Power line crews need a short link between the lowest disc insulator of a suspension or tension string and the fittings that hold the conductor. The link is a socket clevis. One end hangs on the insulator's ball and the other takes a tongue or yoke plate on a cross pin. It carries the conductor's pull, with ice and wind, and must let the string swing.

Crews hang it by hand, sometimes with hot sticks on a live line. The ball must stay locked in when the string goes slack, and a fitter must be able to free it with a simple hook. No part of the lock may come loose in his hand. Some strings serve 220 kV lines, where sharp outer edges cause corona.

Buyers compare this fitting on price, so it must be cheap. The maker is a line-hardware works. Its machining time is scarce, and assembly is by hand.

| Item | Target or limit |
|---|---|
| Volume | 50,000 a year |
| Breaking load | at least 70 kN, on any tongue below |
| Working load | 28 kN without yielding |
| Mass | at most 1.2 kg |
| Ball seat to pin centre | at most 80 mm |
| Insulator ball (IEC 60120, size 16) | shank 17 mm; head 33.3 mm across, 12.1 to 13.4 mm high; shoulder radius 23 mm |
| Socket limits (size 16A) | slot 19.2 to 20.8 mm; entry at least 34.5 mm wide, 14.5 to 16.1 mm high; chamber at least 34.5 mm across, 20.5 mm high |
| Tongue or yoke plate | 16 to 26 mm thick; hole 17.5 to 18 mm for a 16 mm pin; edge up to 30 mm from hole centre |
| Pull to unlock | 25 to 250 N |
| Service | 40 years outdoors, -40 to +40 °C, no grease |

---

**What the loads ask**

The standard fixes the ball end and the pin's diameter. What remains open is how the load gets from one to the other, how the ball is locked, and how the shapes are made cheaply. Two load cases matter: 28 kN with nothing yielding, and 70 kN with nothing breaking. The worst tongue for the pin is the thinnest, 16 mm, because it leaves the longest unsupported length on each side. Slack is a third case. The lock then has to keep the ball in, but it never carries line tension.

**Which way the fork faces**

The ball slides in sideways through a mouth, so the pin can lie either across the mouth or in line with it. In line, the two lugs would stand in front of and behind the block. For a 26 mm tongue their outer faces would be about 58 mm apart on a block only 47 mm deep, and the fork gap would be closed to both halves of a mould. With the pin across the mouth, the lugs sit within the block's 70 mm width and the gap is open to both mould halves. I take that.

The fork gap is 28 mm, for the 26 mm plate. A 20 mm gap would shorten the pin's bending arm but shut out the thicker plates. From pin centre to fork floor is 39 mm, which clears a 30 mm plate edge even when all the hole play is taken up. Adding the 9 mm floor and the 22 mm chamber gives 70 mm from seat to pin.

**A socket that comes out of the mould finished**

The ball enters under a roof 15.4 mm high, then rises into a chamber 22 mm high and 36 mm across, with a spherical seat of 23 mm radius. The lower entry roof then stands in front of the seated ball. The seat touches the ball over roughly 300 mm² once the slot opening and rounded lips are taken off, so 28 kN gives about 93 MPa.

A forging would be strong, but this undercut chamber would have to be machined in every piece, and machining time is scarce. I choose a sand casting in ductile iron, grade GJS-450-10. One core forms entry, chamber, slot and lock window, and is held where it leaves the mouth, the slot and the window. The mould parts through the load axis and both lugs, with 1.5° of draft each way. Only the two pin holes are drilled, in line.

Hot-dip zinc of about 85 µm a face narrows every opening by some 0.17 mm. The as-cast sizes allow for it: the slot is 20.2 mm and ends near 20.0.

The entry is 45 mm wide, well over the 34.5 mm minimum. This makes the block wider, but gives the lock's 40 mm wings about 2 mm on each side. The entry's side walls are then only 5.6 mm high. The standard's 5 mm floor radius and 3 mm roof radius do not both fit there, so the floor radius is 3.5 mm.

**A lock that cannot be dropped**

A loose pin across the mouth would block the ball, but it comes away in the fitter's hand. Instead, a spring clip slides through a window in the back wall and lies on the socket floor under the ball. It is one strip of half-hard 304 stainless, 5.5 mm high and 1.5 mm thick. The thinnest ball on top of it needs 12.1 + 5.5 = 17.6 mm, against an entry of 15.4 mm. The overlap is 2.2 mm.

Its wings span 40 mm and cannot pass the 16 mm window. Its eye, 19 mm wide, stops against the back face under a push by hand, though not yet under a hammer, and stands 11 mm out for a hook. Shoulders inside the wall hold it home. After 34 mm of travel the wings land in a recess behind the ball, and knees 21 mm wide spring out behind the wall to hold the clip open.

Eye and shoulders must each close by about 3 mm to pass the window. A plain loop has only about 25 mm of strip from crown to shoulder on each side. As a cantilever that gives 3 × 190,000 × 1.5 × 0.75 / 25² ≈ 1,030 MPa, against a yield of 760. A middle fold, making the strip a W, raises the free length to about 60 mm a side. The clip is bent from flat wire with rolled edges on a wire former, so one width and thickness serve throughout.

**The pin on a thin tongue**

The lugs bear on the pin about 20.9 mm from the middle. With a 16 mm tongue the moment at 28 kN is 14,000 × (20.9 − 4) ≈ 237,000 N·mm. On a 16 mm pin (402 mm³) that is about 590 MPa.

At 70 kN the pin bends for good. What counts is the fully plastic moment, yield × 683 mm³. A class 8.8 steel at 640 MPa would reach it at about 52 kN, well short of 70. 42CrMo4 hardened to class 10.9, at 940 MPa, reaches it at about 76 kN. The pin is cold headed, cross drilled, hardened, tempered and galvanised. Its temper must lie well above the zinc bath's 450 °C, or the bath would soften it.

The eyes are 39 mm across and 15 mm thick, with 17.5 mm holes. A thin tongue pushed against one lug gives that lug 64% of the load, or 18 kN at working load. Over about 290 mm² of net section that is 62 MPa. The holes are countersunk outside to clear the radius under the pin's head.

A bought 4 × 25 mm stainless split pin to ISO 1234 keeps the cross pin in, with 5 mm of end play.

**Putting it together**

1. Gauge the galvanised socket.
2. Push the clip in through the mouth, eye first, until the eye springs out behind the wall. Work it between its two places.
3. On the line, pull the clip, slide the ball in, let it rise into its seat and push the clip home.
4. Place the tongue, pass the cross pin through, fit the split pin and spread its legs.

**Check against the brief**

- **Volume:** to be tested. One core and two drilled holes keep the work on each body low, but only a production run will show the rate.
- **Price:** not costed; castings, clips and pins have yet to be quoted for.
- **Breaking load, 70 kN:** to be tested. The pin sum gives 76 kN on the thinnest tongue, but the pin takes a set from about 45 kN and the eyes, by estimate, from about 60 kN. This is the price of the wide fork. The slot's closed end isn't in that sum: its 290 MPa at 28 kN scales to 725, against the iron's 450. Whether yielding relieves it has to be worked out, or the end thickened.
- **Working load, 28 kN:** to be tested. The pin has margin. The closed end of the slot is the weak place, estimated at 290 MPa against a proof stress of 310.
- **Mass:** met, 1.03 kg against 1.2.
- **Seat to pin:** met, 70 mm against 80.
- **Ball and socket limits:** met as drawn, coated: slot 20.0 mm, entry 44.8 by 15.2, chamber 35.8 by 21.8. Casting may lower the entry by only 0.7 mm. The 3.5 mm floor radius departs from the standard's 5 mm, so the gauges must confirm it.
- **Tongue or yoke plate:** met, with a gap of nearly 28 mm after coating.
- **Locking when slack:** not met after a hammer blow. The overlap with the thinnest ball is 2.2 mm, and the clip stays with the body in both places if it is pushed home by hand; a hammer blow could drive the eye through the window, and a slack string could then drop the conductor. Still to be worked out is an eye that closes by 3 mm to go out through the window, but that a blow from behind cannot close. The model doesn't have it yet. Before any clevis goes out to a crew, the eye must be so reshaped and must have withstood the hammer.
- **Pull to unlock:** to be tested. The estimate is about 80 N, and 30 to 170 N over the spread of window size and friction. In the narrowest permitted window, 15 mm, the clip takes a slight set; its hold must then be measured again.
- **Hot sticks:** to be tested. The eye takes a hook up to 4 mm thick, but fitting and spreading the split pin from a stick has yet to be tried.
- **Swing:** met about the pin for a round-ended tongue, which turns freely. A yoke plate with a straight edge 30 mm from the hole meets the block after about 20°. The parallel slot lets the seated ball tilt only about 3° sideways, so larger swings fall to the other joints. Whether 20° and 3° are enough must be asked of the buyer; if not, the fork needs deepening and the slot flaring.
- **Corona:** to be tested. The block's outer edges are rounded 5 mm or more, the lugs' 4 mm and the mouth's 2.5 mm, but the window's only 0.5 mm, and the clip's eye and the split pin's ends stand out bare.
- **40 years, -40 to +40 °C:** to be tested. At 1.5 µm a year, the body's 85 µm of zinc lasts 57 years, but rubbing at seat and window, without grease, will wear it sooner, and the cross pin's coating needs its own check. The iron's toughness at -40 °C needs a cold test.

design.py (build123d, millimetres) builds the pieces and their assembly, and ends with product, the parts list, where each made piece names the folder of its shop programs. Its other words: bodies: what moves as one, the first standing still; joins: how the copies of a body hold; joints: a tree, each at 0 in the pose drawn; holds_by: the pair that keeps a setting, or hand, or load; stops: copies that meet at the end of a range; followers: pushed along until they touch; order: each copy with the way it comes from, and how far; show: about six seconds of the product at work; stands: false if it is held, hung or bolted down; mounted: what a wall, door or bench holds; set: formed after fitting; part_of: the larger machine; limbs: a latch, tab or flap that bends as part of its piece; carries: the load of its use; yearly: how many are made in a year; spec: the ratings, loads, sizes and flows of such a product; tools: tool points with their payload.

FILE: design.py
"""Socket clevis, type WS, 70 kN: joins the ball of a line insulator to a tongue or yoke plate."""

import math

from build123d import *


# Body. The load runs along x, the socket's floor lies at x = 0 and its mouth looks up.
DRAFT = 1.5  # degrees, from the mould's parting at z = 0
CROWN_R = 100  # blends the two drafts of the base, and of the end face
BLOCK_W = 70
BASE_X = -9
END_X = 32
FRONT = 23  # axis to mouth face
BACK = 24  # axis to back face, and the back's radius
END_R = 14
FRONT_R = 7.5
BASE_R = 5

# Fork for a tongue or yoke plate, with the 16 mm pin and holes of IEC 60471, and a wider gap
FORK_GAP = 28
LUG_T = 14
LUG_H = 28
LUG_R = 4
ROOT_R = 3
EYE_D = 39
EYE_BLEND_R = 6
EYE_BOSS = 1  # the eyes stand proud of the lugs' outer faces
BOSS_RAMP = 5
BOSS_R = 12
SEAT_TO_PIN = 70
HOLE_D = 17.5
HOLE_SINK_D = 20

# Socket: IEC 60120 size 16A, with room for the zinc
SLOT_W = 20.2  # D1
ENTRY_W = 45  # D2, 34.5 at least
ENTRY_H = 15.4  # H1
ENTRY_ARC_W = 24  # the entry's roof has the seat's radius over this width
CHAMBER_D = 36  # D3
CHAMBER_H = 22  # H2
THROAT_D = 19.8  # where the seat runs out into the slot
SEAT_R = 23  # R1
LIP_R = 3  # R3 and R4
FLOOR_R = 3.5  # under the standard's R5 of 5, which leaves the wings room
MOUTH_R = 2.5
WINDOW_W = 16.2  # B1, 15 to 17 when coated, as cast
WINDOW_H = 7.5  # H3, 6.2 to 7.8 when coated, as cast
WINDOW_R = 1  # its corners
EDGE_R = 0.5  # its edges, on which the clip bears
BACK_WALL = 6  # at the window
RECESS_RISE = 8  # degrees, its floor from the window outward

# W clip: one plain strip of half-hard flat wire, in the section that IEC 60372 gives a 16A socket
# It is pulled from locked with about 80 N (the standard asks 25 to 250), and pushed home with about 30 N
STRIP_W = 5.5
STRIP_T = 1.5
STRIP_R = 0.4  # its rolled edges
BEND_R = 2
WING_SPAN = 40
WING_RISE = 15  # degrees
NECK_GAP = 8  # between the legs, under the wings: room for them to close as the shoulders pass the window
CLIP_TRAVEL = 34  # from locked until the wings land in the recess
KNEE_W = 21  # the knees spring out behind the wall and hold the pulled clip back
SHOULDER_W = 19  # the shoulders spring out inside the wall and hold the clip home
LOOP_W = 19  # the eye's two lobes stop the clip against the back face
LOOP_OUT = 11  # behind the back face, for the fitter's hook
WAIST_R = 2.5  # between lobes and shoulders, where the wall lies
FLANK_ANGLE = 45  # degrees, of lobes, shoulders and knees
FOLD_L = 39  # the W's middle fold, from the eye's end: the spring that lets eye and legs through the window
LEG_FLEX = 3.5  # degrees that a leg gives as the clip is pulled
LEG_PIVOT = 5  # lobe and fold give together, so a leg turns about a point this far behind the eye

# Cross pin
PIN_D = 16
HEAD_D = 24
HEAD_H = 8
DOME_R = 20
HEAD_EDGE_R = 3.5
UNDER_HEAD_R = 0.8
END_PLAY = 5
CROSS_HOLE_D = 4  # for the ISO 1234 split pin
TIP_L = 6  # beyond the cross hole
TIP_CHAMFER = 2
PIN_TURN = 12

# Split pin ISO 1234 4 x 25
SPLIT_D = 3.6
SPLIT_L = 25
SPLIT_LONG_LEG = 4
SPLIT_EYE_W = 7.1
SPLIT_EYE_H = 8
SPLIT_SEAT = 1.3  # its eye and the bend of its legs draw so far into the hole
SPLIT_OPEN = 60  # degrees, each leg

FAILING_LOAD = 70000  # N, borne without breaking; on a 16 mm tongue the pin takes a set from 45 kN, the eyes from 60 kN
WORKING_LOAD = FAILING_LOAD / 2.5

PIN_X = CHAMBER_H - SEAT_TO_PIN
EYE_Y = FORK_GAP / 2 + LUG_T + EYE_BOSS
CROSS_HOLE_AT = END_PLAY + 2 * EYE_Y + SPLIT_D / 2  # from under the head
PIN_L = CROSS_HOLE_AT + TIP_L
CLIP_X = WINDOW_H / 2
SILL_Z = BACK_WALL - BACK  # the window's inner edge
AXIS_Z = BACK + LOOP_OUT
LEG_Y = (BEND_R + STRIP_T + NECK_GAP / 2) / 2  # between the clip's fold and its legs
LOBE_Y = (BEND_R + LOOP_W / 2) / 2  # the middle of each lobe


def tan(degrees):
    return math.tan(math.radians(degrees))


def cos(degrees):
    return math.cos(math.radians(degrees))


def sharp_edges(part):
    """The edges at which two faces meet at a corner."""
    normals = {}
    for face in part.faces():
        for edge in face.edges():
            normals.setdefault(edge, []).append(face.normal_at(edge @ 0.5))
    return ShapeList(e for e, n in normals.items() if len(n) == 2 and n[0].dot(n[1]) < 0.9)


def socket_block():
    with BuildPart() as block:
        with BuildSketch(Plane.YZ.offset(BASE_X - 1)) as section:
            with Locations((0, -BACK)):
                Trapezoid(BLOCK_W + 2 * BACK * tan(DRAFT), BACK + FRONT, 90 - DRAFT, align=(Align.CENTER, Align.MIN))
            fillet(section.vertices().group_by(Axis.Y)[0], BACK)
        extrude(amount=END_X - BASE_X + 2)
        with BuildSketch(Plane.XZ) as side:
            lean = BLOCK_W * tan(DRAFT)
            Polygon((BASE_X, 0), (BASE_X + lean, -BLOCK_W), (END_X - lean, -BLOCK_W), (END_X, 0), (END_X - lean, BLOCK_W), (BASE_X + lean, BLOCK_W), align=None)
            fillet(side.vertices().filter_by_position(Axis.Y, -1, 1), CROWN_R)
        extrude(amount=BLOCK_W, both=True, mode=Mode.INTERSECT)
        fillet([e for e in sharp_edges(block.part) if e.center().X > END_X - 1 and e.center().Z < FRONT - 1], END_R)
        fillet(block.faces().sort_by(Axis.Z)[-1].edges().sort_by(Axis.X)[1:], FRONT_R)
        fillet(sharp_edges(block.part), BASE_R)
    return block.part


def lugs():
    neck_x = PIN_X + math.sqrt(EYE_D**2 - LUG_H**2) / 2
    inner, outer, tip = FORK_GAP / 2, FORK_GAP / 2 + LUG_T, PIN_X - EYE_D
    with BuildPart() as pair:
        with BuildSketch(Plane.XZ) as side:
            with Locations((PIN_X, 0)):
                Circle(EYE_D / 2)
                Rectangle(-PIN_X, LUG_H, align=(Align.MIN, Align.CENTER))
            fillet(side.vertices().filter_by_position(Axis.X, neck_x - 1, neck_x + 1), EYE_BLEND_R)
        extrude(amount=-BLOCK_W)
        with BuildSketch() as plan:
            Polygon((tip, inner), (END_X, inner), (END_X, outer), (neck_x + BOSS_RAMP - 1, outer), (neck_x - 1, EYE_Y), (tip, EYE_Y), align=None)
            fillet(plan.vertices().filter_by_position(Axis.X, PIN_X, BASE_X), BOSS_R)
        extrude(amount=EYE_D, taper=DRAFT, mode=Mode.INTERSECT)
        fillet([e for e in sharp_edges(pair.part) if e.center().Z > 1 and e.center().X < BASE_X], LUG_R)
        mirror(about=Plane.XY)
        mirror(about=Plane.XZ)
    return pair.part


def solid_body():
    """The body's outside, as the pattern has it."""
    with BuildPart() as body:
        add(socket_block())
        add(lugs())
        fillet(sharp_edges(body.part), ROOT_R)
    return body.part


def socket_profile(width, height, neck, arc_w):
    """Half of the socket's section: floor, wall, roof and neck. The roof is an arc over arc_w, and runs on straight."""
    knee, lip = [(height - SEAT_R + math.sqrt(SEAT_R**2 - y**2), y) for y in (arc_w / 2, neck / 2)]
    wall = (knee[0] - (width - arc_w) / 2 * math.tan(math.asin(arc_w / 2 / SEAT_R)), width / 2)
    with BuildSketch() as half:
        with BuildLine():
            Polyline(lip, (END_X + 1, neck / 2), (END_X + 1, 0), (0, 0), (0, width / 2), wall)
            if width > arc_w:
                Line(wall, knee)
            RadiusArc(knee, lip, SEAT_R)
        make_face()
        fillet(half.vertices().sort_by_distance((0, width / 2))[0], FLOOR_R)
        fillet([half.vertices().sort_by_distance(corner)[0] for corner in (wall, lip)], LIP_R)
    return half.sketch


def socket_room():
    """Clip recess and window, entry, slot and chamber."""
    entry = socket_profile(ENTRY_W, ENTRY_H, SLOT_W, ENTRY_ARC_W)
    with BuildPart() as room:
        with BuildSketch() as recess:  # for the pulled wings
            add(entry)
            split(bisect_by=Plane.YZ.offset(WINDOW_H), keep=Keep.BOTTOM)
            fillet(recess.vertices().sort_by_distance((ENTRY_W, ENTRY_W / 2))[0], LIP_R)
        extrude(amount=-BACK)
        split(bisect_by=Plane((0, WINDOW_W / 2, SILL_Z), z_dir=(0, -tan(RECESS_RISE), 1)))
        Box(WINDOW_H, WINDOW_W / 2, BACK + 1, align=(Align.MIN, Align.MIN, Align.MAX))  # window
        fillet(room.edges().sort_by_distance((CLIP_X, WINDOW_W / 2, SILL_Z))[0], EDGE_R)
        fillet(room.edges().sort_by_distance((0, WINDOW_W / 2, -BACK))[0], WINDOW_R)  # runs on round the recess's floor
        extrude(entry, amount=FRONT + 1)
        mirror(about=Plane.XZ)
        with BuildSketch(Plane.YZ):  # the slot's round end
            Circle(SLOT_W / 2)
            split(bisect_by=Plane.XZ)
        extrude(amount=END_X + 1)
        revolve(Plane.XZ * socket_profile(CHAMBER_D, CHAMBER_H, THROAT_D, CHAMBER_D), Axis.X)
    return room.part


def body_casting():
    with BuildPart() as casting:
        add(solid_body())
        add(socket_room(), mode=Mode.SUBTRACT)
        mouth = casting.faces().sort_by(Axis.Z)[-1].edges().sort_by_distance((0, 0, FRONT))[0]
        fillet(mouth, MOUTH_R)  # runs on round the whole mouth and slot
        fillet(casting.faces().sort_by(Axis.Z)[0].inner_wires()[0].edges(), EDGE_R)  # the window's outer edge
    return casting.part


def make_body():
    with BuildPart() as body:
        add(body_casting())
        with Locations(*[Plane((PIN_X, side * EYE_Y, 0), z_dir=(0, side, 0)) for side in (-1, 1)]):
            CounterSinkHole(HOLE_D / 2, HOLE_SINK_D / 2, depth=EYE_Y, counter_sink_angle=90)
    return body.part


def clip_leg():
    """Half of the strip's middle in y and z, as it sits when locked: fold, lobe, waist, shoulder, knee, neck and wing."""
    half_t, slope = STRIP_T / 2, tan(FLANK_ANGLE)
    bend_r, edge_r = BEND_R + half_t, EDGE_R + half_t
    loop_y, shoulder_y, knee_y = [width / 2 - half_t for width in (LOOP_W, SHOULDER_W, KNEE_W)]
    lobe_r = loop_y - LOBE_Y
    edge_y = WINDOW_W / 2 + EDGE_R  # centres of the window's rounded edges
    inner_z, outer_z = SILL_Z - EDGE_R * tan(45 - RECESS_RISE / 2), EDGE_R - BACK
    waist_z = (inner_z + outer_z) / 2
    waist_y = edge_y - edge_r / cos(FLANK_ANGLE) - (inner_z - waist_z) * slope  # its flanks bear on both edges
    landing = inner_z + CLIP_TRAVEL + edge_r / cos(WING_RISE)  # the pulled wing lands on the inner edge
    half = (90 - FLANK_ANGLE + WING_RISE) / 2  # of the angle between knee and wing
    neck_y = NECK_GAP / 2 + half_t + bend_r - bend_r * cos(half - WING_RISE) / cos(90 - half)
    neck_z, tip_z = [landing + (y - edge_y) * tan(WING_RISE) for y in (neck_y, WING_SPAN / 2)]
    with BuildLine() as leg:
        fold = JernArc((0, FOLD_L - half_t - AXIS_Z), (1, 0), bend_r, -90)
        arm = Line(fold @ 1, (bend_r, lobe_r + half_t - AXIS_Z))
        lobe = JernArc(arm @ 1, (0, -1), lobe_r, 180)
        FilletPolyline(lobe @ 1,
                       (loop_y, waist_z - (loop_y - waist_y) / slope),
                       (waist_y, waist_z),
                       (shoulder_y, waist_z + (shoulder_y - waist_y) / slope),
                       (knee_y, neck_z - (knee_y - neck_y) / slope),
                       (neck_y, neck_z),
                       (WING_SPAN / 2, tip_z),
                       radius=[bend_r, WAIST_R + half_t, bend_r, bend_r, bend_r])
    return leg.wire()


def make_clip():
    path = Plane.YZ * clip_leg()
    with BuildPart() as clip:
        with BuildSketch(Plane(path @ 0, x_dir=(1, 0, 0), z_dir=path % 0)):
            RectangleRounded(STRIP_W, STRIP_T, STRIP_R)
        sweep(path=path)
        mirror(about=Plane.XZ)
    return clip.part


def pin_profile():
    """Half section: the head stands on y = 0, the shank points down."""
    rim = (HEAD_D / 2, HEAD_H - DOME_R + math.sqrt(DOME_R**2 - HEAD_D**2 / 4))
    with BuildSketch() as half:
        with BuildLine():
            Polyline((0, HEAD_H), (0, -PIN_L), (PIN_D / 2, -PIN_L), (PIN_D / 2, 0), (HEAD_D / 2, 0), rim)
            RadiusArc((0, HEAD_H), rim, DOME_R)
        make_face()
        fillet(half.vertices().sort_by_distance(rim)[0], HEAD_EDGE_R)
        fillet(half.vertices().filter_by_position(Axis.Y, 0, 0), UNDER_HEAD_R)
        chamfer(half.vertices().sort_by_distance((PIN_D / 2, -PIN_L))[0], TIP_CHAMFER)
    return half.sketch


def make_cross_pin():
    with BuildPart() as pin:
        revolve(Plane.XZ * pin_profile(), Axis.Z)
        with Locations(Plane((PIN_D / 2, 0, -CROSS_HOLE_AT), z_dir=(1, 0, 0))):
            Hole(CROSS_HOLE_D / 2)
    return pin.part


def make_split_pin():
    gap = 0.01 * SPLIT_D  # half the play between the legs
    r = (SPLIT_EYE_W - SPLIT_D) / 2 + gap  # inside of the eye
    h = SPLIT_EYE_H - SPLIT_EYE_W / 2  # its centre
    r_foot = (h * h + gap * gap - r * r) / (2 * (r - gap))
    x, z = (r_foot + gap) * r / (r_foot + r), r_foot * h / (r_foot + r)
    with BuildPart() as pin:
        for side, length in ((1, SPLIT_L + SPLIT_LONG_LEG), (-1, SPLIT_L)):
            with BuildSketch() as section:  # half-round wire, the flat inside
                Circle(SPLIT_D / 2)
                with Locations((side * (gap - SPLIT_D), 0)):
                    Rectangle(2 * SPLIT_D, 2 * SPLIT_D, mode=Mode.SUBTRACT)
            with BuildLine(Plane.XZ) as leg:
                shank = Line((side * gap, 0), (side * gap, 2 * SPLIT_SEAT - PIN_D))
                bend = JernArc((side * gap, 2 * SPLIT_SEAT - PIN_D), (0, -1), SPLIT_D, side * SPLIT_OPEN)
                Line(bend @ 1, bend @ 1 + (bend % 1) * (length - shank.length - bend.length))
            sweep(section.sketch, path=leg.line)
        with BuildLine(Plane.XZ) as eye_line:
            foot = TangentArc((-gap, 0), (-x, z), tangent=(0, 1))
            eye = TangentArc((-x, z), (x, z), tangent=foot % 1)
            TangentArc((x, z), (gap, 0), tangent=eye % 1)
        sweep(section.sketch, path=eye_line.line)
    return pin.part


if __name__ == "__main__":
    pin_place = Location((PIN_X, -EYE_Y - END_PLAY, AXIS_Z), (90, 0, PIN_TURN))
    assembly = Compound(children=[
        Location((0, 0, AXIS_Z)) * make_body(),  # Body-1
        Location((CLIP_X, 0, AXIS_Z)) * make_clip(),  # Clip-1
        pin_place * make_cross_pin(),  # Cross pin-1
        pin_place * Location((PIN_D / 2 - SPLIT_SEAT, 0, -CROSS_HOLE_AT), (0, 90, 0)) * Rot(Z=-90) * make_split_pin(),  # Split pin-1
    ])

product = {
    "name": "Socket clevis WS, size 16, 70 kN",
    "yearly": 50000,
    "part_of": "insulator string of an overhead line",
    "pieces": {
        "Body": {"folder": "body", "material": "ductile iron", "finish": "zinc steel"},  # grade GJS-450-10
        "Clip": {"folder": "clip", "material": "stainless steel 304", "finish": "stainless steel"},  # flat wire rolled half hard, yield 760 MPa
        "Cross pin": {"folder": "cross_pin", "material": "alloy steel 42CrMo4", "finish": "zinc steel"},
        "Split pin": {"bought": "opened split pin ISO1234 4 x 25, in 16 mm pin, stainless steel A2",
                      "material": "stainless steel 304", "finish": "stainless steel", "grams": 3, "set": True},
    },
    "bodies": {"body": ["Body-1"], "clip": ["Clip-1"], "pin": ["Cross pin-1", "Split pin-1"]},
    "joins": [["Split pin-1", "Cross pin-1", "linked"]],  # loose in its hole, kept by its eye and spread legs
    "joints": [
        {"name": "unlock", "type": "slide", "on": "body", "moves": "clip", "at": [CLIP_X, 0, AXIS_Z - BACK], "axis": [0, 0, -1],
         "range": [0, CLIP_TRAVEL], "holds_by": ["far leg", "Body-1"]},  # both legs spring against the window alike
        {"name": "pin", "type": "turn-slide", "on": "body", "moves": "pin", "at": [PIN_X, 0, AXIS_Z], "axis": [0, 1, 0],
         "range": {"slide": [0, END_PLAY]}},
    ],
    "limbs": [{"name": leg, "of": "Clip-1", "range": [0, LEG_FLEX],
               "box": [[-STRIP_W, min(side * LEG_Y, side * WING_SPAN), -AXIS_Z - 1], [STRIP_W, max(side * LEG_Y, side * WING_SPAN), FRONT]],
               "at": [CLIP_X, side * LOBE_Y, -LEG_PIVOT], "axis": [side, 0, 0]}
              for leg, side in (("far leg", 1), ("near leg", -1))],
    "followers": [{"joint": leg, "between": [leg, "Body-1"], "toward": -1} for leg in ("far leg", "near leg")],
    "stops": [  # the lobes, then the wings, of both legs stop the clip
        {"joint": "unlock", "at": 0, "between": ["far leg", "Body-1"]},
        {"joint": "unlock", "at": CLIP_TRAVEL, "between": ["far leg", "Body-1"]},
        {"joint": "pin.slide", "at": 0, "between": ["Split pin-1", "Body-1"]},
        {"joint": "pin.slide", "at": END_PLAY, "between": ["Cross pin-1", "Body-1"]},
    ],
    "order": [
        {"put": ["Body-1"]},
        {"put": ["Clip-1"], "from": [0, 0, 1], "travel": 70},
        {"put": ["Cross pin-1"], "from": [0, -1, 0], "travel": 75},
        {"put": ["Split pin-1"], "from": [math.cos(math.radians(PIN_TURN)), 0, math.sin(math.radians(PIN_TURN))], "travel": 30},
    ],
    "show": [
        {"move": {"unlock": CLIP_TRAVEL}, "seconds": 1.8},
        {"move": {"unlock": 0}, "seconds": 1.8},
        {"move": {"pin.slide": END_PLAY, "pin.turn": 180}, "seconds": 1.2},
        {"move": {"pin.slide": 0, "pin.turn": 0}, "seconds": 1.2},
    ],
    "stands": False,
    "mounted": ["Body-1"],  # it hangs on the insulator's ball, free to turn and tilt
    "carries": [{"on": ["Cross pin-1"], "newtons": WORKING_LOAD, "way": [-1, 0, 0]}],
    "spec": {
        "mates": [["Body-1", "socket 16"]],
        "swap": {"pull": [0, 0, -1], "grip": "Body-1", "release": "unlock", "live": True, "tools": True},
        "loads": [{"on": "Cross pin-1", "newtons": FAILING_LOAD, "way": [-1, 0, 0], "at": [PIN_X, 0, AXIS_Z]}],
        "hz": 50, "ka": 10,  # a flashover passes through it: 25 A a mm2 in the pin's two sections, 40 K in a second
        "grams": 1030,
    },
}
